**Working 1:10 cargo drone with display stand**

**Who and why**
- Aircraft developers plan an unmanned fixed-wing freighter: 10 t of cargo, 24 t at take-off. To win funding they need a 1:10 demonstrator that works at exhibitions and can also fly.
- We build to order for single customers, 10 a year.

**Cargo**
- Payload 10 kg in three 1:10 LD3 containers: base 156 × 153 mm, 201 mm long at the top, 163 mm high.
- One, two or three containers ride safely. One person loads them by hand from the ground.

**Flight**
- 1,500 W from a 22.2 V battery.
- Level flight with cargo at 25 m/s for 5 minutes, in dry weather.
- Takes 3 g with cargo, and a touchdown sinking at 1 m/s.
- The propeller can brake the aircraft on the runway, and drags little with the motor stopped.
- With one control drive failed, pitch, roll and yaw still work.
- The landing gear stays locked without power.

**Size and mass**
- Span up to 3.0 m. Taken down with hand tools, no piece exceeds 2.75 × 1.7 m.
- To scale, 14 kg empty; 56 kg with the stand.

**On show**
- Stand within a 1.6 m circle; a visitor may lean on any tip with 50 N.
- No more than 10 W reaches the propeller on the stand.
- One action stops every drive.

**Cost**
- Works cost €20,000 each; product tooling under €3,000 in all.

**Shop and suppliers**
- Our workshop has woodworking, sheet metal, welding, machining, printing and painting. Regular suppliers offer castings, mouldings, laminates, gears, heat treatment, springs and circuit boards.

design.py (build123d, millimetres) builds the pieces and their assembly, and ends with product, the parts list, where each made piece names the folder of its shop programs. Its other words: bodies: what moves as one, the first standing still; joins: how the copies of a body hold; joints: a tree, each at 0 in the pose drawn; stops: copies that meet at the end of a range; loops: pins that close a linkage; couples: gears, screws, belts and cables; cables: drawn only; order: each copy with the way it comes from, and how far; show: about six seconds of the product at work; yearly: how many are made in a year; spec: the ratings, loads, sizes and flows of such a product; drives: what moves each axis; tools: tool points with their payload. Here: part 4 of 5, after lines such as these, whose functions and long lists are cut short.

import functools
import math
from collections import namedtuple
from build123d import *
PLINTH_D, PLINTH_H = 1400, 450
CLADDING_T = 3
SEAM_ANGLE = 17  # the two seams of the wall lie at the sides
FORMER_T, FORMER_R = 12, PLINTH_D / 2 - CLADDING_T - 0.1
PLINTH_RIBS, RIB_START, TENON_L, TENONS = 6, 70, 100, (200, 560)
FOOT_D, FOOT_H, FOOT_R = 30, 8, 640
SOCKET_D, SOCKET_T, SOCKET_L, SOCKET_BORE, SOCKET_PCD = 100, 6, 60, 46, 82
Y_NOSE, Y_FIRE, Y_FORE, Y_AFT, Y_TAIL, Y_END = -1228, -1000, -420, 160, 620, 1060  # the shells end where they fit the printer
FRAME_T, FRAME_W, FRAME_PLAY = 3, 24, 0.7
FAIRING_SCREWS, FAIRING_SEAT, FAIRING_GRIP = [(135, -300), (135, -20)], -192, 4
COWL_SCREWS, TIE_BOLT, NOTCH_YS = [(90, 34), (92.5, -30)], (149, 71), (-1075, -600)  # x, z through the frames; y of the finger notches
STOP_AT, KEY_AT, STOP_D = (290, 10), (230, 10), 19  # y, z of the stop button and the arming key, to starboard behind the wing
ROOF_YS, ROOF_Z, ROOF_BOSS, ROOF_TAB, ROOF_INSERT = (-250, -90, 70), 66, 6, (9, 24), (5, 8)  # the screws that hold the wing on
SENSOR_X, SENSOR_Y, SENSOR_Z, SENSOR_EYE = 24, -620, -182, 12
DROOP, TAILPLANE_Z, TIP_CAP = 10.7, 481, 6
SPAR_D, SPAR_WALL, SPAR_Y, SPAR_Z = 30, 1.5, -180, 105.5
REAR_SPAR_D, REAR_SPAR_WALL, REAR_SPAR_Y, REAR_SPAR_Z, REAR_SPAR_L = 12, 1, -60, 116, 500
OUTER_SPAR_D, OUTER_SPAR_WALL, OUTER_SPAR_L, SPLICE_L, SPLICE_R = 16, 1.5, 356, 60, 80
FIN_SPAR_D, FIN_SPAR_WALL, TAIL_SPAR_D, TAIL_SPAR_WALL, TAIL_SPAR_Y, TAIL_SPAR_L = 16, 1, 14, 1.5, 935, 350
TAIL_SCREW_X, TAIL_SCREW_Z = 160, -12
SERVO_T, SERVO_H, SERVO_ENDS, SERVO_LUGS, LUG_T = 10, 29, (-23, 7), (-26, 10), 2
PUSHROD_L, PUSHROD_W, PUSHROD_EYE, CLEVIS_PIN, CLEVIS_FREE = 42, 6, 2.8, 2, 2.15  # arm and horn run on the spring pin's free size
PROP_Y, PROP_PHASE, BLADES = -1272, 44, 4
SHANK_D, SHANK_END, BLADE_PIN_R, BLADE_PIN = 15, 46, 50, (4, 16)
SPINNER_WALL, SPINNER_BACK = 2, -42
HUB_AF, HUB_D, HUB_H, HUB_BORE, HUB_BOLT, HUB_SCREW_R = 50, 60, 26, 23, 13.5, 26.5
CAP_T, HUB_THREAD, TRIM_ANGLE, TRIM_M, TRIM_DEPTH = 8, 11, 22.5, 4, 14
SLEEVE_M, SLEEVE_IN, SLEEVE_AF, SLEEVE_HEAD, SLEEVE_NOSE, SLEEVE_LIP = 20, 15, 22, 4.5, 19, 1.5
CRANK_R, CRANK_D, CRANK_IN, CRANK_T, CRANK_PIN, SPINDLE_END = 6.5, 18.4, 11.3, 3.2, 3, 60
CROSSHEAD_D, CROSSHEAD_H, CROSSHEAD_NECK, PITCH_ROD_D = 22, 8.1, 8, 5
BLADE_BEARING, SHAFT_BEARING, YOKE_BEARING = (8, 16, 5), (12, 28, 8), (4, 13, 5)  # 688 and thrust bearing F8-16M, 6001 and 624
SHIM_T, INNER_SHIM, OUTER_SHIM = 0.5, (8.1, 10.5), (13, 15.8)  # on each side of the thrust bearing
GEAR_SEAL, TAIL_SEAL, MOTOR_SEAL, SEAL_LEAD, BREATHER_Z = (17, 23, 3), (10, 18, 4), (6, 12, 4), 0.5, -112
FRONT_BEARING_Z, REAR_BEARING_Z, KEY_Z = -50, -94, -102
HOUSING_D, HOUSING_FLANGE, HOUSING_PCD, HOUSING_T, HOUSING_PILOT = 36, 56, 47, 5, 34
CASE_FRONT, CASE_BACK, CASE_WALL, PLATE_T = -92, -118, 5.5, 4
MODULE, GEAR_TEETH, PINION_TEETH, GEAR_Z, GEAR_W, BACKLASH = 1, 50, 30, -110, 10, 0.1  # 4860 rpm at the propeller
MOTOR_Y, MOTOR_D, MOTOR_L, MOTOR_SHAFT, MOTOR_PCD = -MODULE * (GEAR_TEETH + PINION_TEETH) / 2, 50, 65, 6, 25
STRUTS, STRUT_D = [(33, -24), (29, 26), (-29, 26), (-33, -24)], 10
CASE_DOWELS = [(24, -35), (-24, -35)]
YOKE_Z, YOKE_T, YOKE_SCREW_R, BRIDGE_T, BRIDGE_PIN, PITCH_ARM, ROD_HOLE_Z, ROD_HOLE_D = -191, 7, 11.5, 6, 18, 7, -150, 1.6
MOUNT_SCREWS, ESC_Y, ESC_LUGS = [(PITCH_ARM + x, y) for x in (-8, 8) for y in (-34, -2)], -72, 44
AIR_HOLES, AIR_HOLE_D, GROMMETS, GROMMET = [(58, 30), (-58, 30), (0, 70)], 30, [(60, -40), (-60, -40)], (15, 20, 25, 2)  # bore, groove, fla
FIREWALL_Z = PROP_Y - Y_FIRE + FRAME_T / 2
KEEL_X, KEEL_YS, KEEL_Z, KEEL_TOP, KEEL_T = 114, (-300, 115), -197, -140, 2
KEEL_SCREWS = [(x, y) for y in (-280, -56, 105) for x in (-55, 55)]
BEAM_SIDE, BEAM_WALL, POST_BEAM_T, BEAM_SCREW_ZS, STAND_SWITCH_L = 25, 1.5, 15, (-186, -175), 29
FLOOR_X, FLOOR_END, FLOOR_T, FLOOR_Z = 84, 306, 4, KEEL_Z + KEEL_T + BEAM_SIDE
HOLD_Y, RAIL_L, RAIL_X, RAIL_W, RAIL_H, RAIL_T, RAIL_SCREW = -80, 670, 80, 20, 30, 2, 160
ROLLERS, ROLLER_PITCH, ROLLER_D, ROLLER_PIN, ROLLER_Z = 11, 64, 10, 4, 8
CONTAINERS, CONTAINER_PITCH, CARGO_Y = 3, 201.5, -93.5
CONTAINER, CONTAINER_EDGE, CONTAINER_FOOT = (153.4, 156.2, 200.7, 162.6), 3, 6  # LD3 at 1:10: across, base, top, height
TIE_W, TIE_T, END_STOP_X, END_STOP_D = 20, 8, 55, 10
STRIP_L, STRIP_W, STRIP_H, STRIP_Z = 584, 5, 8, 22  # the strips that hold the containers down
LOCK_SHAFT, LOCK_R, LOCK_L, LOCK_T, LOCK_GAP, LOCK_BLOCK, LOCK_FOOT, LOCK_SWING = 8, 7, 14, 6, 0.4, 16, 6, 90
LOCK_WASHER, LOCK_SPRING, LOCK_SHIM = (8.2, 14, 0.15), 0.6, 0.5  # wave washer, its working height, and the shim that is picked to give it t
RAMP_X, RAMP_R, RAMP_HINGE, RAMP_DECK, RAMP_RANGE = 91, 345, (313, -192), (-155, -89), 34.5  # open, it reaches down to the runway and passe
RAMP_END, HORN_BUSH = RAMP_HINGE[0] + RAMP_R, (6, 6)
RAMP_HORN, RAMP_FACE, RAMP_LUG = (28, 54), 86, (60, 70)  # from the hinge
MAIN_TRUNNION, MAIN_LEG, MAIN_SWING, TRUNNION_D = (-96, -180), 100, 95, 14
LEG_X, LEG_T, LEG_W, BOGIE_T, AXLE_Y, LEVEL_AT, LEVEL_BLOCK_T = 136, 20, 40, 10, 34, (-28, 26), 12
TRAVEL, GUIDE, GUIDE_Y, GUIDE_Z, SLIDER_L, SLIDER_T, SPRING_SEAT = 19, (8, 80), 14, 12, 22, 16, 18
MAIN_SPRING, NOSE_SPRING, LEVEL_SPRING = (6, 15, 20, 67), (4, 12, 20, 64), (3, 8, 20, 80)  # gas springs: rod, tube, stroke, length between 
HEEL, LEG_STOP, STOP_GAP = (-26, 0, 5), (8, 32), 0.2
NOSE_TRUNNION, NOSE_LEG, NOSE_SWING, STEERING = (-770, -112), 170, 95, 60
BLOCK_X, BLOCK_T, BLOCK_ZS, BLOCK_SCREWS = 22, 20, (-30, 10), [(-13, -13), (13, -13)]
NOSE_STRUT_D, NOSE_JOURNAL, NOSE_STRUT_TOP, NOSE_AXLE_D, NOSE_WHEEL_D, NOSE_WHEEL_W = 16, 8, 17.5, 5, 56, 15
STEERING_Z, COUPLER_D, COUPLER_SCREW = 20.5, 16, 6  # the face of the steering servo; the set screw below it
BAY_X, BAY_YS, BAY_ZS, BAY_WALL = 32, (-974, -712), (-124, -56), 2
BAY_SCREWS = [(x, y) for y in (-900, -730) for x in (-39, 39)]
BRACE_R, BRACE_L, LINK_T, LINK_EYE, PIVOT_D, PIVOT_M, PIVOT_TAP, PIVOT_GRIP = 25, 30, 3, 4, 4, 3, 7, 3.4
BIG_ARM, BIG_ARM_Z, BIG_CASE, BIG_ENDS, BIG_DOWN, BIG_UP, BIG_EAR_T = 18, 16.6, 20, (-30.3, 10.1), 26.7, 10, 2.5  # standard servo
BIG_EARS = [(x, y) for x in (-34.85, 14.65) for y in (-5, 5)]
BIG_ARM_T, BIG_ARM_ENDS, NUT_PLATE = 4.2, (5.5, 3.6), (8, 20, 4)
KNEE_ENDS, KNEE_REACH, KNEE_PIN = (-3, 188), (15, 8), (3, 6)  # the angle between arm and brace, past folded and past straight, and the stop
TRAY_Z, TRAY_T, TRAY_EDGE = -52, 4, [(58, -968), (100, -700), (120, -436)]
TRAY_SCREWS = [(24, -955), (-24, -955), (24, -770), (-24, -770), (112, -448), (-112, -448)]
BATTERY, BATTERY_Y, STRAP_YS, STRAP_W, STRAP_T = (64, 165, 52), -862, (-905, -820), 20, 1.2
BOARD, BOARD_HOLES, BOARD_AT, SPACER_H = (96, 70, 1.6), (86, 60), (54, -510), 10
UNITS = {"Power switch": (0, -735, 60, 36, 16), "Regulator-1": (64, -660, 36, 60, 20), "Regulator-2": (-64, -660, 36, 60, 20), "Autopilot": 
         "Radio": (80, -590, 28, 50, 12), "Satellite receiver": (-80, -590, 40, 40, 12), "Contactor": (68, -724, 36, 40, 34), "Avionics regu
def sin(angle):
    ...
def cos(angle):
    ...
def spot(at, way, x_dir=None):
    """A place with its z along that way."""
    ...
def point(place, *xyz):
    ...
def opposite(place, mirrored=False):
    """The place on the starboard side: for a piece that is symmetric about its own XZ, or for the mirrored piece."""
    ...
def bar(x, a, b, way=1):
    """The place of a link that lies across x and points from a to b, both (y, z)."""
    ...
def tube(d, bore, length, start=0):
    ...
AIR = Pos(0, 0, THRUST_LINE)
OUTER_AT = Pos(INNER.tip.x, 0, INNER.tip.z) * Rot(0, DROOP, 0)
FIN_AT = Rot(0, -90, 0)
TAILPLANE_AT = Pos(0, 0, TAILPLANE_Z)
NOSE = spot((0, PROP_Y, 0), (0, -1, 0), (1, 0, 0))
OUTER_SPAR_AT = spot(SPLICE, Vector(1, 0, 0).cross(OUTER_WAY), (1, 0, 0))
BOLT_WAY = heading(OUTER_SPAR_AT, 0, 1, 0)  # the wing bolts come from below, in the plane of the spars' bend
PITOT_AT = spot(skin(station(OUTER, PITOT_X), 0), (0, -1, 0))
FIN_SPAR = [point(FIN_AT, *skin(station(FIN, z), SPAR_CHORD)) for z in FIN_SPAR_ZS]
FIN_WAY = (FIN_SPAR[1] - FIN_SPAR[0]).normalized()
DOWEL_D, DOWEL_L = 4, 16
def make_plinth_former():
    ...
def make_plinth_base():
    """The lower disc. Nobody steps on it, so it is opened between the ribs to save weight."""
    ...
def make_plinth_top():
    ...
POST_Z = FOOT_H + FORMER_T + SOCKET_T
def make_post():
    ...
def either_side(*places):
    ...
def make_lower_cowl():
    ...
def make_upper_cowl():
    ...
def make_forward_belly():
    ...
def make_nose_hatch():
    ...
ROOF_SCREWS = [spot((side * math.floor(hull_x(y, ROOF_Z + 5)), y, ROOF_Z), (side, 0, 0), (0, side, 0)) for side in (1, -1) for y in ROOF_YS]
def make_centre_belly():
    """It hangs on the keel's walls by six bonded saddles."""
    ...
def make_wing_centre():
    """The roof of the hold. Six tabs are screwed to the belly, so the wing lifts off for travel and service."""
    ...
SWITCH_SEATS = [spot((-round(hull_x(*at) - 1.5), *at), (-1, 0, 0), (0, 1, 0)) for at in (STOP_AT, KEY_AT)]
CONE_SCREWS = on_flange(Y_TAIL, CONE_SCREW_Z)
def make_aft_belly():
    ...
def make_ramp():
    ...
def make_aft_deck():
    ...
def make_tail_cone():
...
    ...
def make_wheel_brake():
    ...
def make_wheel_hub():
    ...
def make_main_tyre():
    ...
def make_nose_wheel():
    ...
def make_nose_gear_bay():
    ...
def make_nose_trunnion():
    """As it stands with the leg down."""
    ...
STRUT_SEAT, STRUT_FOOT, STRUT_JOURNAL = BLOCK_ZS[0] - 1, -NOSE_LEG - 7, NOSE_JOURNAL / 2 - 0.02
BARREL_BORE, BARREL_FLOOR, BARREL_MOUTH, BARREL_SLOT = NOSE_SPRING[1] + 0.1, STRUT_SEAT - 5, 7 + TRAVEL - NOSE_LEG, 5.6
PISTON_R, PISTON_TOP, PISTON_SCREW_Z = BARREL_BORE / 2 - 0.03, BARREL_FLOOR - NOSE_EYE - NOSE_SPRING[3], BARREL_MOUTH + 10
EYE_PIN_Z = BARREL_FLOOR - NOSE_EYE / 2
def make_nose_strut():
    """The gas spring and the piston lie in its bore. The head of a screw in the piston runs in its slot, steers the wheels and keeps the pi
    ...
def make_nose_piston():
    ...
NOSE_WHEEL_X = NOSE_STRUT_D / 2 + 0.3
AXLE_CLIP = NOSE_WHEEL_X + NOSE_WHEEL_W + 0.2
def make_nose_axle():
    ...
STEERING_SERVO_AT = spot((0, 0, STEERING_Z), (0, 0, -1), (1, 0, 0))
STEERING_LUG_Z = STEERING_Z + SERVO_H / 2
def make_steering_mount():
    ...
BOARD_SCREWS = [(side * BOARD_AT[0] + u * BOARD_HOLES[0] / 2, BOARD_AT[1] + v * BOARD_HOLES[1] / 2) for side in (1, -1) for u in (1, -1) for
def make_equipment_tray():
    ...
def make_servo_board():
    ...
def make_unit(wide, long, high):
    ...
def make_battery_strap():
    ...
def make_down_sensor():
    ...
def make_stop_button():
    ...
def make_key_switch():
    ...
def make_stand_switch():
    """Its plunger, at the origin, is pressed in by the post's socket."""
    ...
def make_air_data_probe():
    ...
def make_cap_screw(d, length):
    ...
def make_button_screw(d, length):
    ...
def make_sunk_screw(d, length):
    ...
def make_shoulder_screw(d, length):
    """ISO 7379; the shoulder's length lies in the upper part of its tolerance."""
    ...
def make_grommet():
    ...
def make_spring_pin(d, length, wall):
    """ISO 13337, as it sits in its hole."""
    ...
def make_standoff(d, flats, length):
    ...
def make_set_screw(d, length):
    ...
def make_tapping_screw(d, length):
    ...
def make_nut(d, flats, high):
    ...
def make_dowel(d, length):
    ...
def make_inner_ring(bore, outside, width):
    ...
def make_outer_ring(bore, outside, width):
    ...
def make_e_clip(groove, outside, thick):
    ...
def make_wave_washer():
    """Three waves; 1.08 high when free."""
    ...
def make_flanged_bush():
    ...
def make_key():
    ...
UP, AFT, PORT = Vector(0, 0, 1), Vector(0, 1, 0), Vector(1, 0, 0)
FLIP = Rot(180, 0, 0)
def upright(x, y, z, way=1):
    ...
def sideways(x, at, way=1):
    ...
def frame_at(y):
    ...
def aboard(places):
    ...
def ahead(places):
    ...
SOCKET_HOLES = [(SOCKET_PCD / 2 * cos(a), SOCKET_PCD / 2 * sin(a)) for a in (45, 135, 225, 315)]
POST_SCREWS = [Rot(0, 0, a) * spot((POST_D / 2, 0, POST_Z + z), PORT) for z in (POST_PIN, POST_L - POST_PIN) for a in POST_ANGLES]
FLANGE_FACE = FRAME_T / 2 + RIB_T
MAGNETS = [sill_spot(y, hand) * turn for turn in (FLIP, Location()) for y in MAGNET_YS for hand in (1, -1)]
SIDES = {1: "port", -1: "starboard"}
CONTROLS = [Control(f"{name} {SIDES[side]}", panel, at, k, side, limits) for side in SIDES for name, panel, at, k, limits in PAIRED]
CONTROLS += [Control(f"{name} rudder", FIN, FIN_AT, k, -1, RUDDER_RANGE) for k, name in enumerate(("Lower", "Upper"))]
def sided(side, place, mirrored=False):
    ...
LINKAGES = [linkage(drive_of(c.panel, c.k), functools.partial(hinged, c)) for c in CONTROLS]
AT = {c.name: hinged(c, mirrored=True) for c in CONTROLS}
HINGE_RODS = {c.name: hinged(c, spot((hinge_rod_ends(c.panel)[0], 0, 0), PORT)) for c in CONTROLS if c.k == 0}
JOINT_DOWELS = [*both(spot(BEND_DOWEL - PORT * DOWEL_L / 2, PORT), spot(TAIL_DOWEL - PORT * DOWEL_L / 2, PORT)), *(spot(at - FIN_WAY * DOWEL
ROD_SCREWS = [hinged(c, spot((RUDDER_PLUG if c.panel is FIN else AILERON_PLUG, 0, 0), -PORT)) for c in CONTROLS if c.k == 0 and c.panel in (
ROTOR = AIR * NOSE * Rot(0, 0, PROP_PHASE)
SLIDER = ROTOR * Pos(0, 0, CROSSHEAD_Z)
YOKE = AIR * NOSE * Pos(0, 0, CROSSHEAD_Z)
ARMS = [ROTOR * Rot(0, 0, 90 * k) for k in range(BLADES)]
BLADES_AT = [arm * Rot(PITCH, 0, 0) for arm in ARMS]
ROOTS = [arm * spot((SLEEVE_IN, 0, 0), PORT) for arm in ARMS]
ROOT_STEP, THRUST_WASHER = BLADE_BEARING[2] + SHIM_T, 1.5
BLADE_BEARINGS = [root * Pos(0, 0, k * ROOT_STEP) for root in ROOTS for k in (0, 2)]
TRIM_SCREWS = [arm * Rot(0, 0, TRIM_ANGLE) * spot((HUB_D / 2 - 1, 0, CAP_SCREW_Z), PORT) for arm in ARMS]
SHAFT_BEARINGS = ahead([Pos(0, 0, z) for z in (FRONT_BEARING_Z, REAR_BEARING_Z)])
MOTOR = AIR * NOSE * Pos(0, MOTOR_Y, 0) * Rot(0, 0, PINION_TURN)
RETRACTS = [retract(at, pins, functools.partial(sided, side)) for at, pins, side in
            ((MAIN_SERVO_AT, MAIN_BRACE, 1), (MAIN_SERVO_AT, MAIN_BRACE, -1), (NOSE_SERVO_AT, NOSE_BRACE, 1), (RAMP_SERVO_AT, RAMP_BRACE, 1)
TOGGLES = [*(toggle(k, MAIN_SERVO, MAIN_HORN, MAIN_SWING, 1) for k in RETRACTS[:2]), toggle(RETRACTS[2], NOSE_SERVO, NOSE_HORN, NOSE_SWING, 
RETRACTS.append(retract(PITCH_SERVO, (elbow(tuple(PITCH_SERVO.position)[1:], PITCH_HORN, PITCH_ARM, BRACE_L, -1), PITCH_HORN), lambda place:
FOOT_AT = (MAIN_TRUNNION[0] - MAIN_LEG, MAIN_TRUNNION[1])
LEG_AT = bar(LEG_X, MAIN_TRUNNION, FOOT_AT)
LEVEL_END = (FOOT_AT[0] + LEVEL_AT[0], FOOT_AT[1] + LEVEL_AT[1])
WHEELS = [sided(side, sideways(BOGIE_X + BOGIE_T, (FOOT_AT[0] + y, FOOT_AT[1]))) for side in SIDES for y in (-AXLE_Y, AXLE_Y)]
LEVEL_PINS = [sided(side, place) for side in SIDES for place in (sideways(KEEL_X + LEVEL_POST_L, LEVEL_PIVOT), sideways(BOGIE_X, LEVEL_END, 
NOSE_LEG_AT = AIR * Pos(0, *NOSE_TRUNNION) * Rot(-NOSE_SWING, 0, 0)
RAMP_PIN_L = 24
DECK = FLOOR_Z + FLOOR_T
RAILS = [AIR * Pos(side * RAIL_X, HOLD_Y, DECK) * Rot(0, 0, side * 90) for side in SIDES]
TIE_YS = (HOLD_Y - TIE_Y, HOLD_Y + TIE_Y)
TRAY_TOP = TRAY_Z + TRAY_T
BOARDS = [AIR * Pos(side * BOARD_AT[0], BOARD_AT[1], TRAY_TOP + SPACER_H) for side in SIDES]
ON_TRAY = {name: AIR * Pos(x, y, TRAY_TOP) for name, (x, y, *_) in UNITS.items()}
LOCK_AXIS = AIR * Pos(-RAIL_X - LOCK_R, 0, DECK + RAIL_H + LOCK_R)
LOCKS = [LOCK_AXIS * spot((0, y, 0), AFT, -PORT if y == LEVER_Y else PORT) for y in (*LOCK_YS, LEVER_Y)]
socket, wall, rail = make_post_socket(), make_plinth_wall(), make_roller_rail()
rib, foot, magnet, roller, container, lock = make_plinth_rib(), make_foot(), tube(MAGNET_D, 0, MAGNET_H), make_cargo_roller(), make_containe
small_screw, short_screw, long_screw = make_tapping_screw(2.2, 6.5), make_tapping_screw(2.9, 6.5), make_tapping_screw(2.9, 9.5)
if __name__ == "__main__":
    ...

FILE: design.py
    rail_screw, m3x8, m3x12, m4x10, m5_washer = make_tapping_screw(2.9, 13), make_button_screw(3, 8), make_button_screw(3, 12), make_cap_screw(4, 10), tube(10, 5.3, 1)
    servo, servo_arm, pushrod, clevis_pin = make_wing_servo(), make_wing_servo_arm(), make_pushrod(), tube(CLEVIS_PIN, 1.2, PUSHROD_W)
    gear_servo, gear_arm, brace, pivot_pin = make_gear_servo(), make_gear_servo_arm(), make_brace(), make_pivot_pin()
    blade, spindle, sleeve, strut, board = make_blade(), make_blade_spindle(), make_blade_sleeve(), make_engine_strut(), make_servo_board()
    brake, hub, main_tyre = make_wheel_brake(), make_wheel_hub(), make_main_tyre()
    each = lambda places, piece: [place * piece for place in places]
    mains = lambda place, piece: each([sided(side, place) for side in SIDES], piece)
    assembly = Compound(children=[
        Pos(0, 0, FOOT_H) * make_plinth_base(),  # Plinth base-1
        Pos(0, 0, PLINTH_H - CLADDING_T - FORMER_T) * make_plinth_former(),  # Plinth former-1
        *each([Rot(0, 0, 360 / PLINTH_RIBS * k) * spot((0, FORMER_T / 2, FOOT_H + FORMER_T), -AFT, PORT) for k in range(PLINTH_RIBS)], rib),  # Plinth rib
        *each([Pos(0, 0, FOOT_H) * Rot(0, 0, SEAM_ANGLE + a) for a in (0, 180)], wall),  # Plinth wall
        Pos(0, 0, PLINTH_H - CLADDING_T) * make_plinth_top(),  # Plinth top-1
        *each([Rot(0, 0, 360 / PLINTH_RIBS * (k + 0.5)) * Pos(FOOT_R, 0, FOOT_H) for k in range(PLINTH_RIBS)], foot),  # Foot
        Pos(0, 0, POST_Z) * make_post(),  # Post-1
        *each([Pos(0, 0, POST_Z - SOCKET_T), AIR * spot((0, 0, KEEL_Z), -UP, -PORT)], socket),  # Post socket
        *each([upright(*at, FOOT_H, -1) for at in SOCKET_HOLES], m5_washer),  # Base washer
        *each([upright(*at, FOOT_H - 1, -1) for at in SOCKET_HOLES], make_cap_screw(5, 30)),  # Base screw
        *each([upright(*at, POST_Z) for at in SOCKET_HOLES], make_nut(5, 8, 6.2)),  # Base nut
        *each([AIR * upright(*at, KEEL_Z - SOCKET_T, -1) for at in SOCKET_HOLES], m5_washer),  # Socket washer
        *each([AIR * upright(*at, KEEL_Z - SOCKET_T - 1, -1) for at in SOCKET_HOLES], make_cap_screw(5, 20)),  # Thread-locked socket screw
        *each(POST_SCREWS, make_button_screw(6, 10)),  # Thread-locked post screw

        AIR * make_lower_cowl(),  # Lower cowl-1
        AIR * make_upper_cowl(),  # Upper cowl-1
        AIR * make_forward_belly(),  # Forward belly-1
        AIR * make_nose_hatch(),  # Nose hatch-1
        AIR * make_centre_belly(),  # Centre belly-1
        AIR * make_wing_centre(),  # Wing centre-1
        AIR * make_aft_belly(),  # Aft belly-1
        AIR * make_aft_deck(),  # Aft deck-1
        AIR * make_tail_cone(),  # Tail cone-1
        AIR * make_gear_fairing_port(),  # Gear fairing port-1
        AIR * make_gear_fairing_starboard(),  # Gear fairing starboard-1
        frame_at(Y_FIRE) * make_firewall(),  # Firewall-1
        frame_at(Y_FORE) * make_cargo_barrier(),  # Cargo barrier-1
        frame_at(Y_AFT) * make_hold_frame(),  # Hold frame-1
        frame_at(Y_TAIL) * make_tail_frame(),  # Tail frame-1
        *each(aboard(MAGNETS), magnet),  # Magnet
        *each([AIR * spot((x, Y_FIRE + FLANGE_FACE, z), AFT) for x, z in either_side(*COWL_SCREWS)], rail_screw),  # Cowl screw
        *each([AIR * spot((x, Y_FORE - FLANGE_FACE, z), -AFT) for x, z in either_side(TIE_BOLT)], m3x12),  # Barrier bolt
        *each([AIR * spot((x, Y_FORE + FLANGE_FACE, z), AFT) for x, z in either_side(TIE_BOLT)], make_nut(3, 5.5, 4)),  # Barrier nut
        *each([sided(side, upright(*at, FAIRING_SEAT - FAIRING_GRIP, -1)) for side in SIDES for at in FAIRING_SCREWS], rail_screw),  # Fairing screw

        *each([AIR * spot((x, Y_TAIL - FLANGE_FACE, z), -AFT) for x, z in CONE_SCREWS], rail_screw),  # Tail cone screw
        *each(aboard(ROOF_SCREWS), make_sunk_screw(4, 12)),  # Roof screw
        *each([AIR * at * Pos(0, 0, -ROOF_BOSS) for at in ROOF_SCREWS], tube(ROOF_INSERT[0], 4, -ROOF_INSERT[1])),  # Roof insert
        *each(ahead([Pos(*at, FIREWALL_Z) for at in GROMMETS]), make_grommet()),  # Grommet

        AIR * make_keel(),  # Keel-1
        *each([AIR * spot((0, way * SOCKET_X, BEAM_Z), -AFT, PORT) for way in (-1, 1)], make_post_beam()),  # Post beam
        *each([sided(side, sideways(KEEL_X, at)) for side in SIDES for at in BEAM_SCREWS], m4x10),  # Thread-locked beam screw
        AIR * Pos(0, -SOCKET_X, KEEL_Z) * make_stand_switch(),  # Stand switch-1
        *each([AIR * upright(*at, KEEL_Z + KEEL_T) for at in KEEL_SCREWS], long_screw),  # Keel screw
        *each([AIR * Pos(0, HOLD_Y + way * RAIL_SCREW, BEAM_Z) for way in (-1, 1)], make_floor_beam()),  # Floor beam
        AIR * Pos(0, 0, FLOOR_Z) * make_cargo_floor(),  # Cargo floor-1
        *each(RAILS, rail),  # Roller rail
        *each([AIR * upright(*at, DECK + RAIL_T) for at in RAIL_SCREWS], rail_screw),  # Rail screw
        *each([AIR * sideways(0, (HOLD_Y + y, DECK + ROLLER_Z)) for y in ROLLER_YS], roller),  # Cargo roller
        *each([AIR * Pos(0, y, DECK + TIE_Z) for y in TIE_YS], make_rail_tie()),  # Rail tie
        *each([sided(side, sideways(RAIL_X, (y + v, DECK + TIE_Z))) for side in SIDES for y in TIE_YS for v in TIE_SCREWS], m3x8),  # Tie screw
        *each([at * Pos(0, RAIL_T + STRIP_W / 2, STRIP_Z) for at in RAILS], make_rail_strip()),  # Rail strip
        *each([sided(side, sideways(RAIL_X, (HOLD_Y + y, DECK + STRIP_Z))) for side, ys in ((1, STRIP_SCREWS), (-1, STRIP_SCREWS[:CONTAINERS])) for y in ys], make_button_screw(3, 6)),  # Strip screw
        *mains(upright(END_STOP_X, TIE_YS[0], DECK + RAIL_T + TIE_T), tube(12, 6.4, 1.6)),  # End stop washer
        *mains(upright(END_STOP_X, TIE_YS[0], DECK + RAIL_T + TIE_T + 1.6), make_cap_screw(6, 10)),  # End stop screw
        *each([AIR * Pos(0, y, DECK + ROLLER_TOP) for y in CONTAINER_YS], container),  # Container
        *each([AIR * Pos(0, y + CONTAINER_MID, DECK + ROLLER_TOP + CONTAINER[3]) for y in CONTAINER_YS], make_container_lid()),  # Container lid
        *each(LOCKS, lock),  # Cargo lock
        *each([at * spot((0, LOCK_R, 0), AFT) for at in LOCKS], make_spring_pin(2, 2 * LOCK_R, 0.2)),  # Lock pin
        LOCKS[0] * make_lock_shaft(),  # Lock shaft-1
        LOCKS[-1] * Pos(0, 0, -LOCK_T / 2 - LOCK_SPRING) * make_wave_washer(),  # Lock wave washer-1
        LOCKS[-1] * Pos(0, 0, -LOCK_T / 2 - LOCK_SPRING - LOCK_SHIM) * tube(LOCK_WASHER[1], LOCK_SHAFT + 0.1, LOCK_SHIM),  # Lock shim-1
        *each([LOCK_AXIS * Pos(0, y, 0) for y in LOCK_BLOCK_YS], make_lock_bearing()),  # Lock bearing
        *each([LOCK_AXIS * sideways(LOCK_R - LOCK_FOOT, (y, LOCK_SCREW_Z), -1) for y in LOCK_BLOCK_YS], m3x12),  # Lock bearing screw
        AIR * make_ramp(),  # Ramp-1
        *each([k.horn_pin * FLIP for k in (*RETRACTS[:2], RETRACTS[3])], tube(HORN_BUSH[0], PIVOT_M, HORN_BUSH[1])),  # Horn bush
        *mains(sideways((sum(RAMP_LUG) + RAMP_PIN_L) / 2, RAMP_HINGE), make_spring_pin(DOWEL_D, RAMP_PIN_L, 0.5)),  # Ramp pin

        AIR * spot((0, SPAR_Y, SPAR_Z), PORT, BOLT_WAY) * make_main_spar(),  # Main spar-1
        AIR * sideways(0, (REAR_SPAR_Y, REAR_SPAR_Z)) * make_rear_spar(),  # Rear spar-1
        *mains(spot((WING_SCREW_X - SPLICE_L / 2, SPAR_Y, SPAR_Z), PORT, BOLT_WAY), make_splice_bush()),  # Splice bush
        *mains(spot(Vector(WING_SCREW_X, SPAR_Y, SPAR_Z) + BOLT_WAY * SPAR_D / 2, BOLT_WAY), make_cap_screw(4, 30)),  # Wing screw
        *each([AIR * OUTER_SPAR_AT, AIR * opposite(OUTER_SPAR_AT) * FLIP], make_outer_spar()),  # Outer spar
        AIR * make_inner_wing_port(),  # Inner wing port-1
        AIR * make_inner_wing_starboard(),  # Inner wing starboard-1
        AIR * OUTER_AT * make_outer_wing_port(),  # Outer wing port-1
        sided(-1, OUTER_AT, True) * make_outer_wing_starboard(),  # Outer wing starboard-1
        sided(-1, OUTER_AT * PITOT_AT) * make_air_data_probe(),  # Air data probe-1
        AT["Inner flap port"] * make_inner_flap_port(),  # Inner flap port-1
        AT["Outer flap port"] * make_outer_flap_port(),  # Outer flap port-1
        AT["Inner aileron port"] * make_inner_aileron_port(),  # Inner aileron port-1
        AT["Outer aileron port"] * make_outer_aileron_port(),  # Outer aileron port-1
        AT["Inner flap starboard"] * make_inner_flap_starboard(),  # Inner flap starboard-1
        AT["Outer flap starboard"] * make_outer_flap_starboard(),  # Outer flap starboard-1
        AT["Inner aileron starboard"] * make_inner_aileron_starboard(),  # Inner aileron starboard-1
        AT["Outer aileron starboard"] * make_outer_aileron_starboard(),  # Outer aileron starboard-1
        *each([HINGE_RODS[f"Inner flap {side}"] for side in SIDES.values()], make_flap_hinge_rod()),  # Flap hinge rod
        *each([HINGE_RODS[f"Inner aileron {side}"] for side in SIDES.values()], make_aileron_hinge_rod()),  # Aileron hinge rod
        *each(aboard(JOINT_DOWELS), make_dowel(DOWEL_D, DOWEL_L)),  # Joint dowel

        sided(-1, FIN_AT, True) * make_fin(),  # Fin-1
        AIR * spot(FIN_SPAR[0], FIN_WAY) * make_fin_spar(),  # Fin spar-1
        AIR * make_fin_cap(),  # Fin cap-1
        AIR * sideways(0, (TAIL_SPAR_Y, TAILPLANE_Z)) * make_tail_spar(),  # Tail spar-1
        AIR * TAILPLANE_AT * make_tailplane_port(),  # Tailplane port-1
        AIR * TAILPLANE_AT * make_tailplane_starboard(),  # Tailplane starboard-1
        AT["Elevator port"] * make_elevator_port(),  # Elevator port-1
        AT["Elevator starboard"] * make_elevator_starboard(),  # Elevator starboard-1
        AT["Lower rudder"] * make_lower_rudder(),  # Lower rudder-1
        AT["Upper rudder"] * make_upper_rudder(),  # Upper rudder-1
        *each([HINGE_RODS[f"Elevator {side}"] for side in SIDES.values()], make_elevator_hinge_rod()),  # Elevator hinge rod
        HINGE_RODS["Lower rudder"] * make_rudder_hinge_rod(),  # Rudder hinge rod-1
        *each(ROD_SCREWS, short_screw),  # Hinge rod screw
        *mains(upright(TAIL_SCREW_X, TAIL_SPAR_Y, TAILPLANE_Z + TAIL_SCREW_Z, -1), long_screw),  # Tailplane screw

        *each([k.bay for k, c in zip(LINKAGES, CONTROLS) if c.side > 0], make_servo_cover_port()),  # Servo cover port
        *each([k.bay for k, c in zip(LINKAGES, CONTROLS) if c.side < 0], make_servo_cover_starboard()),  # Servo cover starboard
        *each([*(k.servo for k in LINKAGES), NOSE_LEG_AT * STEERING_SERVO_AT], servo),  # Wing servo
        *each([k.arm for k in LINKAGES], servo_arm),  # Wing servo arm
        *each([k.pushrod for k in LINKAGES], pushrod),  # Pushrod
        *each([at for k in LINKAGES for at in k.pins], clevis_pin),  # Clevis pin
        *each([*(at for k in LINKAGES for at in k.lug_screws), *(NOSE_LEG_AT * spot((x, -LUG_T / 2, STEERING_LUG_Z), -AFT) for x in SERVO_LUGS)], small_screw),  # Lug screw
        *each([at for k in LINKAGES for at in k.cover_screws], small_screw),  # Cover screw

        *each(BLADES_AT, blade),  # Blade
        *each(BLADES_AT, spindle),  # Blade spindle
        *each([at * sideways(CRANK_IN + CRANK_T - 10, CRANK) for at in BLADES_AT], make_dowel(CRANK_PIN, 10)),  # Crank pin
        *each([at * BLADE_PIN_AT * Pos(0, 0, 1 - BLADE_PIN[1] / 2) for at in BLADES_AT], make_dowel(*BLADE_PIN)),  # Blade pin
        *each([arm * spot((0, 0, 0), PORT, AFT) for arm in ARMS], sleeve),  # Blade sleeve
        *each(BLADE_BEARINGS, make_inner_ring(*BLADE_BEARING)),  # Blade bearing inner
        *each(BLADE_BEARINGS, make_outer_ring(*BLADE_BEARING)),  # Blade bearing outer
        *each([root * Pos(0, 0, ROOT_STEP - SHIM_T) for root in ROOTS], tube(*INNER_SHIM[::-1], SHIM_T)),  # Spindle shim
        *each([root * Pos(0, 0, ROOT_STEP) for root in ROOTS], make_thrust_washer(0, 0.3, BLADE_BEARING[2] - THRUST_WASHER)),  # Thrust bearing shaft washer
        *each([root * Pos(0, 0, ROOT_STEP + BLADE_BEARING[2] - THRUST_WASHER) for root in ROOTS], make_thrust_washer(0.2, 0.04, THRUST_WASHER)),  # Thrust bearing housing washer
        *each([root * Pos(0, 0, 2 * ROOT_STEP - SHIM_T) for root in ROOTS], tube(*OUTER_SHIM[::-1], SHIM_T)),  # Sleeve shim
        ROTOR * make_hub(),  # Hub-1
        ROTOR * make_hub_cap(),  # Hub cap-1
        *each(TRIM_SCREWS, make_set_screw(TRIM_M, 10)),  # Thread-locked balance screw
        *each([arm * Pos(HUB_BOLT, HUB_BOLT, CAP_TOP) for arm in ARMS], make_cap_screw(4, 40)),  # Hub bolt
        ROTOR * make_spinner(),  # Spinner-1
        *each([arm * spot((SPINNER_SEAT, 0, CAP_SCREW_Z), PORT) for arm in ARMS], make_sunk_screw(3, 10)),  # Spinner screw
        ROTOR * make_spinner_skirt(),  # Spinner skirt-1
        *each([arm * Rot(0, 0, 45) * upright(HUB_SCREW_R, 0, -HUB_H / 2 - SPINNER_WALL, -1) for arm in ARMS], m3x8),  # Skirt screw
        SLIDER * make_crosshead(),  # Crosshead-1
        SLIDER * make_pitch_rod(),  # Pitch rod-1
        SLIDER * Pos(0, 0, YOKE_Z) * make_inner_ring(*YOKE_BEARING),  # Yoke bearing inner-1
        SLIDER * Pos(0, 0, YOKE_Z - 1) * tube(6, 4.1, 1),  # Yoke shim-1
        SLIDER * upright(0, 0, YOKE_Z - 1, -1) * make_nut(4, 7, 5),  # Pitch rod nut-1
        YOKE * Pos(0, 0, YOKE_Z) * make_outer_ring(*YOKE_BEARING),  # Yoke bearing outer-1
        YOKE * make_pitch_yoke(),  # Pitch yoke-1
        YOKE * spot((0, 0, YOKE_Z), (0, 1, 0), (1, 0, 0)) * make_pitch_bridge(),  # Pitch bridge-1
        *each([YOKE * upright(*at, YOKE_Z + YOKE_T) for at in YOKE_SCREWS], m3x12),  # Yoke screw
        AIR * NOSE * make_pitch_servo_mount(),  # Pitch servo mount-1
        *each(ahead([upright(*at, FIREWALL_Z - FRAME_T, -1) for at in MOUNT_SCREWS]), long_screw),  # Mount screw

        ROTOR * make_propeller_shaft(),  # Propeller shaft-1
        ROTOR * spot((SHAFT_BEARING[0] / 2 - KEY[2], 0, KEY_Z), PORT, UP) * make_key(),  # Key-1
        ROTOR * make_propeller_gear(),  # Propeller gear-1
        ROTOR * upright(0, 0, GEAR_Z, -1) * make_nut(12, 18, 6),  # Thread-locked shaft nut-1
        ROTOR * Pos(0, 0, SPACER_Z) * make_bearing_spacer(),  # Bearing spacer-1
        *each(SHAFT_BEARINGS, make_inner_ring(*SHAFT_BEARING)),  # Shaft bearing inner
        *each(SHAFT_BEARINGS, make_outer_ring(*SHAFT_BEARING)),  # Shaft bearing outer
        AIR * NOSE * make_bearing_housing(),  # Bearing housing-1
        *each(ahead([Rot(0, 0, 45 + 90 * k) * Pos(HOUSING_PCD / 2, 0, CASE_FRONT + HOUSING_T) for k in range(4)]), m4x10),  # Housing screw
        AIR * NOSE * make_gear_case(),  # Gear case-1
        *each(ahead([Pos(*at, CASE_BACK - 3) for at in CASE_DOWELS]), make_dowel(*CASE_DOWEL)),  # Case dowel
        AIR * NOSE * Pos(0, 0, MOTOR_Z) * make_motor_plate(),  # Motor plate-1
        AIR * NOSE * upright(0, 0, CASE_FRONT - CASE_WALL + GEAR_SEAL[2], -1) * make_seal(*GEAR_SEAL),  # Gear seal-1
        AIR * NOSE * Pos(0, 0, MOTOR_Z) * make_seal(*TAIL_SEAL),  # Tail seal-1
        AIR * NOSE * Pos(0, MOTOR_Y, MOTOR_Z) * make_seal(*MOTOR_SEAL),  # Motor seal-1
        AIR * NOSE * spot((0, CASE_R, BREATHER_Z), (0, 1, 0)) * make_breather(),  # Breather-1
        AIR * NOSE * Pos(0, MOTOR_Y, MOTOR_Z) * make_motor_stator(),  # Motor stator-1
        MOTOR * Pos(0, 0, MOTOR_Z) * make_motor_rotor(),  # Motor rotor-1
        *each(ahead([Pos(*at, CASE_BACK) for at in MOTOR_SCREWS]), make_sunk_screw(3, 8)),  # Motor screw
        MOTOR * make_pinion(),  # Pinion-1
        MOTOR * spot((MOTOR_SHAFT / 2 + 4.5, 0, PINION_SCREW_Z), PORT) * make_set_screw(4, 5),  # Pinion screw-1
        *each(ahead([Pos(*at, FIREWALL_Z) for at in STRUTS]), strut),  # Engine strut
        *each(ahead([Pos(*at, CASE_FRONT) for at in STRUTS]), make_cap_screw(4, 40)),  # Case bolt
        *each(ahead([upright(*at, FIREWALL_Z - FRAME_T, -1) for at in STRUTS]), m4x10),  # Thread-locked strut screw
        AIR * NOSE * Pos(0, ESC_Y, FIREWALL_Z) * make_speed_controller(),  # Speed controller-1
        *each(ahead([Pos(side * ESC_LUGS, ESC_Y, FIREWALL_Z + 2) for side in SIDES]), make_button_screw(3, 5)),  # Controller screw

        *each([k.servo for k in RETRACTS], gear_servo),  # Gear servo
        *each([k.arm for k in RETRACTS], gear_arm),  # Gear servo arm
        RETRACTS[-1].brace * brace,  # Brace-1
        *each([k.brace for k in TOGGLES], make_lock_brace()),  # Lock brace
        *each([at for k in TOGGLES for at in k.stops], make_dowel(*KNEE_PIN)),  # Brace stop pin
        *each([*(at for k in RETRACTS for at in (k.arm_pin, k.horn_pin)), *LEVEL_PINS], pivot_pin),  # Pivot pin
        *each([k.servo * Pos(*at, BIG_EAR_T) for k in RETRACTS[:2] for at in BIG_EARS], m3x8),  # Nylon-patch main servo screw
        *each([*(RETRACTS[2].servo * upright(*at, 0, -1) for at in BIG_EARS), *(k.servo * Pos(*at, BIG_EAR_T) for k in RETRACTS[3:] for at in BIG_EARS)], long_screw),  # Ear screw
        *each([k.servo * upright(x, 0, -KEEL_T, -1) for k in RETRACTS[:2] for x, _ in BIG_EARS[::2]], make_servo_nut_plate()),  # Servo nut plate
        AIR * sideways(0, MAIN_TRUNNION) * make_trunnion(),  # Trunnion-1
        *each([AIR * sideways(side * (KEEL_X + LEVEL_BLOCK_T / 2), MAIN_TRUNNION) for side in SIDES], make_level_block()),  # Level block
        *mains(sideways(KEEL_X + LEVEL_BLOCK_T, MAIN_TRUNNION), make_trunnion_spacer()),  # Trunnion spacer
        *mains(sideways(CLIP_X + 0.05, MAIN_TRUNNION), make_e_clip(*TRUNNION_CLIP)),  # Trunnion clip
        *mains(Pos(0, *MAIN_TRUNNION) * sideways(KEEL_X, LEG_STOP_AT), make_dowel(*LEG_STOP)),  # Leg stop pin
        *mains(LEG_AT, make_main_leg()),  # Main leg
        *mains(LEG_AT, make_leg_slider()),  # Leg slider
        *each([sided(side, LEG_AT * sideways(GUIDE_TOP, (y, GUIDE_Z))) for side in SIDES for y in (GUIDE_Y, -GUIDE_Y)], make_dowel(*GUIDE)),  # Guide rod
        *mains(LEG_AT * sideways(SPRING_SEAT, (0, GUIDE_Z)), make_spring_tube(MAIN_SPRING, STUD_L)),  # Main gas spring tube
        *mains(LEG_AT * sideways(SPRING_SEAT, (0, GUIDE_Z)), make_spring_rod(MAIN_SPRING, STUD_L)),  # Main gas spring rod
        *mains(sideways(LEG_X, MAIN_TRUNNION), tube(LEG_BUSH[1], LEG_BUSH[0] + 0.05, LEG_BUSH[2])),  # Leg bush
        *each([AIR * sideways(side * (BOGIE_X + BOGIE_T / 2), FOOT_AT) for side in SIDES], make_wheel_beam()),  # Wheel beam
        *mains(sideways(BOGIE_X, FOOT_AT), tube(BOGIE_BUSH[1], BOGIE_BUSH[0] + 0.02, BOGIE_BUSH[2])),  # Beam bush
        *mains(sideways(LEG_OUT, FOOT_AT), make_shoulder_screw(BOGIE_BUSH[0], BOGIE_T)),  # Beam bolt
        *mains(bar(BOGIE_X - PIVOT_GRIP / 2, LEVEL_PIVOT, LEVEL_END), make_level_link()),  # Level link
        *mains(bar(BOGIE_X - PIVOT_GRIP / 2, LEVEL_PIVOT, LEVEL_END), make_level_rod()),  # Level rod
        *mains(sideways(KEEL_X, LEVEL_PIVOT), make_level_post()),  # Level post
        *mains(sideways(KEEL_X - KEEL_T, LEVEL_PIVOT, -1), make_nut(4, 7, 3.2)),  # Post nut
        *each(WHEELS, brake),  # Wheel brake
        *each([sided(side, spot((BOGIE_X + BOGIE_T / 2, FOOT_AT[0] + way * BOGIE_END, FOOT_AT[1]), AFT * way)) for side in SIDES for way in (-1, 1)], make_set_screw(3, 16)),  # Thread-locked axle screw
        *each(WHEELS, hub),  # Wheel hub
        *each(WHEELS, main_tyre),  # Main tyre

        AIR * make_nose_gear_bay(),  # Nose gear bay-1
        *each([AIR * upright(*at, BAY_ZS[0] + 3) for at in BAY_SCREWS], long_screw),  # Bay screw
        NOSE_LEG_AT * make_nose_trunnion(),  # Nose trunnion-1
        *mains(sideways(BLOCK_X, NOSE_TRUNNION), make_shoulder_screw(6, 12)),  # Nose pivot bolt
        *each([NOSE_LEG_AT * upright(0, 0, z, way) for z, way in zip(BLOCK_ZS, (-1, 1))], make_flanged_bush()),  # Strut bush
        NOSE_LEG_AT * make_nose_strut(),  # Nose strut-1
        NOSE_LEG_AT * upright(0, 0, BARREL_FLOOR - NOSE_EYE, -1) * make_nose_spring_tube(),  # Nose gas spring tube-1
        NOSE_LEG_AT * upright(0, 0, BARREL_FLOOR - NOSE_EYE, -1) * make_nose_spring_rod(),  # Nose gas spring rod-1
        NOSE_LEG_AT * sideways(-NOSE_STRUT_D / 2, (0, EYE_PIN_Z)) * make_dowel(*NOSE_EYE_PIN),  # Eye pin-1
        NOSE_LEG_AT * make_nose_piston(),  # Nose piston-1
        NOSE_LEG_AT * spot((0, PISTON_R, PISTON_SCREW_Z), AFT) * make_cap_screw(3, 8),  # Thread-locked piston screw-1
        NOSE_LEG_AT * spot((0, -STRUT_JOURNAL - 4, STEERING_Z - COUPLER_SCREW), -AFT) * make_set_screw(4, 4),  # Steering screw-1
        NOSE_LEG_AT * STEERING_SERVO_AT * make_steering_servo_output(),  # Steering servo output-1
        NOSE_LEG_AT * make_steering_mount(),  # Steering mount-1
        *each([NOSE_LEG_AT * spot((x, BLOCK_T / 2 + 3, z), AFT) for x, z in BLOCK_SCREWS], m3x8),  # Steering mount screw
        NOSE_LEG_AT * sideways(0, (0, -NOSE_LEG)) * make_nose_axle(),  # Nose axle-1
        *each([NOSE_LEG_AT * sideways(side * NOSE_WHEEL_X, (0, -NOSE_LEG), side) for side in SIDES], make_nose_wheel()),  # Nose wheel
        *each([NOSE_LEG_AT * sideways(side * (AXLE_CLIP + 0.05), (0, -NOSE_LEG), side) for side in SIDES], make_e_clip(4, 9, 0.7)),  # Axle clip

        AIR * Pos(0, 0, TRAY_Z) * make_equipment_tray(),  # Equipment tray-1
        *each([AIR * Pos(*at, TRAY_TOP) for at in TRAY_SCREWS], rail_screw),  # Tray screw
        AIR * Pos(0, BATTERY_Y, TRAY_TOP) * make_unit(*BATTERY),  # Battery-1
        *each([AIR * Pos(0, y, TRAY_Z) for y in STRAP_YS], make_battery_strap()),  # Battery strap
        *each(BOARDS, board),  # Servo board

        *each([AIR * Pos(*at, TRAY_TOP) for at in BOARD_SCREWS], make_standoff(3, 5.5, SPACER_H)),  # Board spacer
        *each([AIR * Pos(*at, TRAY_TOP + SPACER_H + BOARD[2]) for at in BOARD_SCREWS], make_button_screw(3, 6)),  # Board screw
        *each([AIR * upright(*at, TRAY_Z, -1) for at in BOARD_SCREWS], m3x8),  # Spacer screw
        ON_TRAY["Power switch"] * make_unit(*UNITS["Power switch"][2:]),  # Power switch-1
        *each([ON_TRAY["Regulator-1"], ON_TRAY["Regulator-2"]], make_unit(*UNITS["Regulator-1"][2:])),  # Regulator
        ON_TRAY["Autopilot"] * make_unit(*UNITS["Autopilot"][2:]),  # Autopilot-1
        ON_TRAY["Contactor"] * make_unit(*UNITS["Contactor"][2:]),  # Contactor-1
        ON_TRAY["Avionics regulator"] * make_unit(*UNITS["Avionics regulator"][2:]),  # Avionics regulator-1
        ON_TRAY["Radio"] * make_unit(*UNITS["Radio"][2:]),  # Radio-1
        ON_TRAY["Satellite receiver"] * make_unit(*UNITS["Satellite receiver"][2:]),  # Satellite receiver-1
        AIR * Pos(SENSOR_X, SENSOR_Y, SENSOR_Z) * make_down_sensor(),  # Altimeter-1
        AIR * Pos(-SENSOR_X, SENSOR_Y, SENSOR_Z) * make_down_sensor(),  # Camera-1
        AIR * SWITCH_SEATS[0] * make_stop_button(),  # Stop button-1
        AIR * SWITCH_SEATS[1] * make_key_switch(),  # Arming switch-1
        *each([AIR * at * upright(0, 0, -3, -1) for at in SWITCH_SEATS], make_nut(STOP_D, 22, 3)),  # Panel nut
    ])


# Product

NAVY, PALE, CHARCOAL, RAW, BRIGHT = "#141a4a paint", "#d5dde0 paint", "#33363a paint", "dark grey plastic", "aluminium"
ALLOY, STRONG_ALLOY, SHEET_ALLOY = "aluminium 6061-T6", "aluminium 7075-T6", "aluminium 5052-H32"
STEEL, STRONG_STEEL, STAINLESS, BRASS = "steel C45", "alloy steel 42CrMo4", "stainless steel 304", "brass C360"
MADE = [
    ("plywood", "birch", ["Plinth base", "Plinth former", "Plinth rib", "Cargo barrier", "Hold frame", "Tail frame", "Cargo floor", "Equipment tray"]),
    ("plywood", "white paint", ["Plinth wall", "Plinth top"]),
    ("PA12", NAVY, ["Upper cowl", "Nose hatch", "Wing centre", *(f"{name} {side}" for side in SIDES.values() for name in
                    ("Gear fairing", "Inner wing", "Outer wing", "Inner flap", "Outer flap", "Inner aileron", "Outer aileron"))]),
    ("PA12", PALE, ["Lower cowl", "Forward belly", "Centre belly", "Aft belly", "Aft deck", "Ramp", "Tail cone", "Fin", "Fin cap", "Lower rudder", "Upper rudder",
                    *(f"{name} {side}" for side in SIDES.values() for name in ("Tailplane", "Elevator", "Servo cover"))]),
    ("PA12", CHARCOAL, ["Blade", "Spinner", "Spinner skirt"]),
    ("PA12", RAW, ["Container", "Container lid", "Lock bearing", "Pushrod", "Pitch yoke", "Pitch servo mount", "Nose gear bay", "Steering mount"]),
    (ALLOY, BRIGHT, ["Post socket", "Post beam", "Firewall", "Floor beam", "Roller rail", "Rail tie", "Rear spar", "Splice bush", "Outer spar", "Fin spar", "Tail spar", "Hub cap", "Bearing housing", "Bearing spacer",
                     "Gear case", "Motor plate", "Engine strut", "Pitch bridge", "Servo nut plate", "Trunnion spacer", "Brace", "Lock brace", "Level block", "Nose trunnion", "Rail strip", "Cargo lock"]),
    (STRONG_ALLOY, BRIGHT, ["Main spar", "Hub", "Blade sleeve", "Trunnion", "Main leg", "Leg slider", "Wheel beam", "Level post", "Nose strut", "Lock shaft"]),
    (SHEET_ALLOY, BRIGHT, ["Keel"]),
    (STEEL, "steel", ["Propeller shaft", "Blade spindle", "Pitch rod", "Propeller gear", "Pinion"]),
    (STAINLESS, "polished stainless steel", ["Post"]),
    (STAINLESS, "stainless steel", ["Flap hinge rod", "Aileron hinge rod", "Elevator hinge rod", "Rudder hinge rod"]),
    ("stainless steel 303", "stainless steel", ["Nose axle", "Nose piston"]),
    (STRONG_STEEL, "blackened steel", ["Pivot pin"]),
    (BRASS, "brass", ["Crosshead"]),
    ("acetal (POM)", "white plastic", ["Cargo roller"]),
    ("FR4", "green", ["Servo board"])]
STANDARD = {  # every machine screw, pivot pin and blade sleeve goes in with medium thread lock
    "Foot": "FOOT 30x8", "Magnet": "MAGNET 6x3", "Base screw": "ISO4762 M5x30", "Base nut": "ISO7040 M5", "Thread-locked socket screw": "ISO4762 M5x20", "Thread-locked post screw": "ISO7380 M6x10",
    **dict.fromkeys(["Keel screw", "Ear screw", "Bay screw", "Mount screw", "Tailplane screw"], "TAPPING 2.9x9.5"), **dict.fromkeys(["Rail screw", "Tray screw", "Cowl screw", "Fairing screw", "Tail cone screw"], "TAPPING 2.9x13"),
    **dict.fromkeys(["Lug screw", "Cover screw"], "TAPPING 2.2x6.5"), "Hinge rod screw": "TAPPING 2.9x6.5", "Controller screw": "ISO7380 M3x5", **dict.fromkeys(["Board screw", "Strip screw"], "ISO7380 M3x6"),
    **dict.fromkeys(["Skirt screw", "Tie screw", "Spacer screw", "Nylon-patch main servo screw", "Steering mount screw"], "ISO7380 M3x8"), **dict.fromkeys(["Barrier bolt", "Yoke screw", "Lock bearing screw"], "ISO7380 M3x12"),
    **dict.fromkeys(["Housing screw", "Thread-locked strut screw", "Thread-locked beam screw"], "ISO4762 M4x10"), **dict.fromkeys(["Hub bolt", "Case bolt"], "ISO4762 M4x40"),
    "Spinner screw": "ISO10642 M3x10", "Motor screw": "ISO10642 M3x8", "Pinion screw": "ISO4026 M4x5", "Steering screw": "ISO4026 M4x4", "Wing screw": "ISO4762 M4x30",
    "Roof screw": "ISO10642 M4x12", "Roof insert": "INSERT M4x8", "End stop screw": "ISO4762 M6x10", "End stop washer": "ISO7089 M6",
    "Thread-locked balance screw": "ISO4026 M4x10", "Thread-locked axle screw": "ISO4026 M3x16", "Thread-locked piston screw": "ISO4762 M3x8",
    **dict.fromkeys(["Base washer", "Socket washer"], "ISO7089 M5"), "Barrier nut": "ISO10511 M3", "Post nut": "ISO4032 M4", "Pitch rod nut": "ISO10511 M4", "Thread-locked shaft nut": "ISO4035 M12x1",
    "Joint dowel": "ISO2338 4x16", "Crank pin": "ISO2338 3x10", "Blade pin": "ISO2338 4x16", "Case dowel": "ISO2338 3x8", "Brace stop pin": "ISO2338 3x6", "Leg stop pin": "ISO2338 8x32", "Eye pin": "ISO2338 3x16",
    "Trunnion clip": "DIN6799 12", "Axle clip": "DIN6799 4",
    **{f"{name} bearing {ring}": f"BEARING {size}" for name, size in (("Blade", 688), ("Shaft", 6001), ("Yoke", 624)) for ring in ("inner", "outer")}}


def xyz(v):
    return [round(c, 4) for c in Vector(v)]


def aloft(*at):
    return point(AIR, *at)


def copies(name, *numbers):
    return [f"{name}-{n}" for n in numbers]


def upto(name, last, first=1):
    return copies(name, *range(first, last + 1))


def pair(name, n):
    return copies(name, 2 * n - 1, 2 * n)


def thread(male, d, pitch, a, b):
    return {"male": male, "d": d, "pitch": pitch, "from": xyz(a), "to": xyz(b)}


def unit(name, grams, finish="black plastic", material="ABS", *threads):
    return {"bought": name, "material": material, "finish": finish, "grams": grams, **({"threads": list(threads)} if threads else {})}


WING_STALL, GEAR_STALL = 0.75, 4
WING_SERVO = f"slim wing servo 30 x 10 x 29, digital, steel gears, 7.4 V, {WING_STALL} N m, 1.2 A stalled"
GEAR_SERVO = f"serial bus servo 40 x 20 x 37 with 18 mm aluminium arm, steel gears, 300 deg, reports its position, 7.4 V, {GEAR_STALL} N m, 3.5 A stalled"
OUTRUNNER = "brushless outrunner motor 5065, 400 KV, shaft 6, 22.2 V 1500 W"
MOTOR_RATED, MOTOR_PEAK, MOTOR_RPM, REDUCTION = 1.5, 1.8, 8100, GEAR_TEETH / PINION_TEETH
BRAKED_WHEEL = "aircraft wheel 60 x 21 with electromagnetic brake 7.4 V 2 W and cross-drilled 6 mm stub axle"
MAIN_GAS = "gas spring 6/15, stroke 20, length 67, 250 N, M5 studs, oil damped"
NOSE_GAS = "gas spring 4/12, stroke 20, length 64, 120 N, eye and M4 rod end, oil damped"
LEVEL_GAS = "gas spring with eyes 3/8, stroke 20, length 100, 20 N"
THRUST_BEARING = "thrust ball bearing F8-16M, 8 x 16 x 5, grooved races"
pieces = {name: {"folder": name.lower().replace(" ", "_"), "material": material, "finish": finish} for material, finish, names in MADE for name in names}
pieces |= {name: {"bought": size} for name, size in STANDARD.items()}
pieces |= {
    "Wing servo": unit(WING_SERVO, 21), "Wing servo arm": unit(WING_SERVO, 2, BRIGHT, ALLOY),
    "Steering servo output": unit(WING_SERVO, 5, BRIGHT, ALLOY, thread(False, 4, 0.7, (0, COUPLER_D / 2, COUPLER_SCREW), (0, NOSE_JOURNAL / 2, COUPLER_SCREW))),
    "Gear servo": unit(GEAR_SERVO, 60),
    "Gear servo arm": unit(GEAR_SERVO, 5, BRIGHT, ALLOY, *(thread(False, PIVOT_M, 0.5, (r, 0, BIG_ARM_Z), (r, 0, BIG_ARM_Z - BIG_ARM_T)) for r in (PITCH_ARM, BIG_ARM))),
    "Motor stator": unit(OUTRUNNER, 240, "black paint", ALLOY, *(thread(False, 3, 0.5, (x, y - MOTOR_Y, 0), (x, y - MOTOR_Y, -6)) for x, y in MOTOR_SCREWS)),
    "Motor rotor": unit(OUTRUNNER, 160, "steel", STEEL),
    "Main gas spring tube": unit(MAIN_GAS, 26, "black paint", STEEL, thread(True, 5, 0.8, (0, 0, 0), (0, 0, -STUD_L))),
    "Main gas spring rod": unit(MAIN_GAS, 11, "chrome", STEEL, thread(True, 5, 0.8, (0, 0, MAIN_SPRING[3]), (0, 0, MAIN_SPRING[3] + STUD_L))),
    "Nose gas spring tube": unit(NOSE_GAS, 17, "black paint", STEEL),
    "Nose gas spring rod": unit(NOSE_GAS, 4, "chrome", STEEL, thread(True, NOSE_SPRING[0], 0.7, (0, 0, NOSE_SPRING[3]), (0, 0, NOSE_SPRING[3] + STUD_L))),
    "Level link": unit(LEVEL_GAS, 11, "black paint", STEEL), "Level rod": unit(LEVEL_GAS, 4, "chrome", STEEL),
    "Guide rod": unit("hardened and ground dowel pin ISO 8734 8 x 80", 31.5, "steel", "bearing steel 100Cr6"),
    "Thrust bearing shaft washer": unit(THRUST_BEARING, 2.4, "steel", "bearing steel 100Cr6"), "Thrust bearing housing washer": unit(THRUST_BEARING, 1.5, "steel", "bearing steel 100Cr6"),
    "Spindle shim": unit("shim ring 8 x 10.5 x 0.5, steel", 0.14, "steel", STEEL), "Sleeve shim": unit("shim ring 13 x 15.8 x 0.5, steel", 0.25, "steel", STEEL),
    **{f"{name} seal": unit("radial shaft seal {} x {} x {}, FKM".format(*size), 1.5, "black rubber", "rubber FKM") for name, size in (("Gear", GEAR_SEAL), ("Tail", TAIL_SEAL), ("Motor", MOTOR_SEAL))},
    "Breather": unit("breather plug M5 with sintered filter", 2, "brass", BRASS, thread(True, 5, 0.8, (0, 0, 0), (0, 0, -4.5))),
    "Wheel brake": unit(BRAKED_WHEEL, 30, "steel", STEEL), "Wheel hub": unit(BRAKED_WHEEL, 22, BRIGHT, ALLOY), "Main tyre": unit(BRAKED_WHEEL, 24, "black rubber", "rubber"),
    "Nose wheel": unit("aircraft wheel 56 x 15, bore 5, nylon hub with moulded tyre", 22, "black plastic", "PA6"),
    "Beam bolt": unit("shoulder screw 10 x 10, M8, ISO 7379, 12.9", 20.4, "blackened steel", STRONG_STEEL, thread(True, 8, 1.25, (0, 0, 0), (0, 0, -13))),
    "Nose pivot bolt": unit("shoulder screw 6 x 12, M5, ISO 7379, 12.9", 6.5, "blackened steel", STRONG_STEEL, thread(True, 5, 0.8, (0, 0, 0), (0, 0, -9.5))),
    "Leg bush": unit("sintered bronze bush 14 x 18 x 20", 13, "bronze", "sintered bronze"), "Beam bush": unit("wrapped composite bush 10 x 12 x 10", 2.59, "bronze", "mild steel S235"),
    "Strut bush": unit("flanged plain bush 8 x 10 x 10, flange 15, plastic", 0.55, RAW, "PA6"),
    "Key": unit("parallel key DIN6885 A 3 x 3 x 10, steel C45", 0.7, "steel", STEEL), "Yoke shim": unit("shim ring 4 x 6 x 1, steel", 0.1, "steel", STEEL),
    "Ramp pin": unit("slotted spring pin ISO 13337 4 x 24, light duty, 8 kN", 0.97, "steel", "spring steel") | {"flexible": True},
    "Lock wave washer": unit("wave spring washer 8 x 14 x 0.15, for 8 mm shaft, 25 N", 0.12, "steel", "spring steel") | {"flexible": True},
    "Lock shim": unit("shim ring DIN988 8 x 14 x 0.5, steel", 0.4, "steel", STEEL), "Lock pin": unit("slotted spring pin ISO 13337 2 x 14, light duty", 0.12, "steel", "spring steel"),
    "Clevis pin": unit("coiled spring pin ISO 8750 2 x 6, 2.15 across when free", 0.1, "steel", "spring steel"),
    "Horn bush": unit("aluminium round spacer M3 x 6, threaded, outside 6", 0.36, BRIGHT, ALLOY, thread(False, PIVOT_M, 0.5, (0, 0, 0), (0, 0, HORN_BUSH[1]))),
    "Board spacer": unit("hexagon standoff M3 x 10, female-female, 5.5 across flats, brass", 1.76, "brass", BRASS, *(thread(False, 3, 0.5, (0, 0, z), (0, 0, SPACER_H / 2)) for z in (0, SPACER_H))),
    "Grommet": unit("rubber grommet for a 20 mm hole, 20 x 15, 3 mm panel", 2.17, "black rubber", "rubber") | {"flexible": True},
    "Battery": unit("lithium polymer battery 6S 22.2 V 8 Ah 25 C with protection board, thermistor and XT90 plug", 1100, "blue plastic"),
    "Battery strap": unit("hook and loop strap 20 x 300", 5, "black fabric", "fabric") | {"flexible": True},
    "Power switch": unit("solid-state main switch 30 V 120 A with 100 A fuse, two outputs fused at 10 A, an unswitched one at 2 A, voltage, current and thermistor telemetry and stop input", 45),
    "Contactor": unit("DC contactor 30 V 100 A, coil 24 V 2 W with suppressor, with 22 ohm 25 W pre-charge resistor", 110),
    "Avionics regulator": unit("step-down regulator 22.2 V to 7.4 V 3 A", 12),
    "Regulator": unit("step-down regulator 22.2 V to 7.4 V 25 A", 75, "black paint", ALLOY),
    "Speed controller": unit("brushless speed controller 6S 80 A with heat sink, governor, brake and speed telemetry", 95, BRIGHT, ALLOY),
    "Autopilot": unit("flight controller board in a case 84 x 44, with gyros, barometer, I2C, CAN, serial and PWM ports, two supply inputs 7.4 V 2 W, 5 V output", 60), "Radio": unit("data link radio 900 MHz 5 V 1 W with aerial", 25),
    "Satellite receiver": unit("GNSS receiver with patch aerial and compass, 5 V 0.3 W", 25),
    "Altimeter": unit("laser altimeter 40 m, 5 V 0.7 W", 20), "Camera": unit("landing camera 5 V 1 W", 18),
    "Air data probe": unit("pitot-static probe with airspeed sensor, CAN, 5 V 0.2 W", 12, BRIGHT, ALLOY),
    "Stand switch": unit("plunger limit switch M5 x 0.5, normally closed, 24 V 0.2 A", 4, "stainless steel", STAINLESS, thread(True, 5, 0.5, (0, 0, KEEL_T + 0.5), (0, 0, STAND_SWITCH_L))),
    "Stop button": unit("emergency stop button 19 mm, mushroom head, twist release, 2 NC, 24 V 3 A", 26, "red paint", ALLOY, thread(True, STOP_D, 1, (0, 0, 0), (0, 0, -20))),
    "Arming switch": unit("key switch 19 mm, off and on, 24 V 3 A", 30, "stainless steel", STAINLESS, thread(True, STOP_D, 1, (0, 0, 0), (0, 0, -20))),
    "Panel nut": unit("panel nut M19 x 1", 4, "brass", BRASS, thread(False, STOP_D, 1, (0, 0, 0), (0, 0, 3)))}
pieces["Hub"]["threads"] = [thread(False, SLEEVE_M, 1, *((r * cos(90 * k), r * sin(90 * k), 0) for r in (HUB_AF / 2, HUB_AF / 2 - HUB_THREAD))) for k in range(BLADES)]
pieces["Blade sleeve"]["threads"] = [thread(True, SLEEVE_M, 1, (0, 0, SLEEVE_IN), (0, 0, HUB_AF / 2 - 2))]
pieces["Crosshead"]["threads"] = [thread(False, 4, 0.7, (0, 0, -CROSSHEAD_H / 2), (0, 0, CROSSHEAD_H / 2))]
pieces["Pitch rod"]["threads"] = [thread(True, 4, 0.7, (0, 0, a), (0, 0, b)) for a, b in ((ROD_FRONT + ROD_THREAD, ROD_FRONT + 1.5), (ROD_END, YOKE_Z))]
pieces["Pivot pin"]["threads"] = [thread(True, PIVOT_M, 0.5, (0, 0, -BIG_ARM_T), (0, 0, -PIVOT_RELIEF))]
PIVOT_SEATS = {"Wheel beam": ((*LEVEL_AT, -BOGIE_T / 2), (*LEVEL_AT, BOGIE_T / 2)), "Level post": ((0, 0, LEVEL_POST_L), (0, 0, LEVEL_POST_L - PIVOT_TAP)),
               "Nose trunnion": ((BLOCK_X, 0, -BRACE_R), (BLOCK_X - PIVOT_TAP, 0, -BRACE_R)), "Pitch bridge": ((0, BRIDGE_PIN, -BRIDGE_T / 2), (0, BRIDGE_PIN, BRIDGE_T / 2))}
for name, ends in PIVOT_SEATS.items():
    pieces[name]["threads"] = [thread(False, PIVOT_M, 0.5, *ends)]

bodies, joints, loops, stops, drives, order = {"frame": []}, [], [], [], [], []
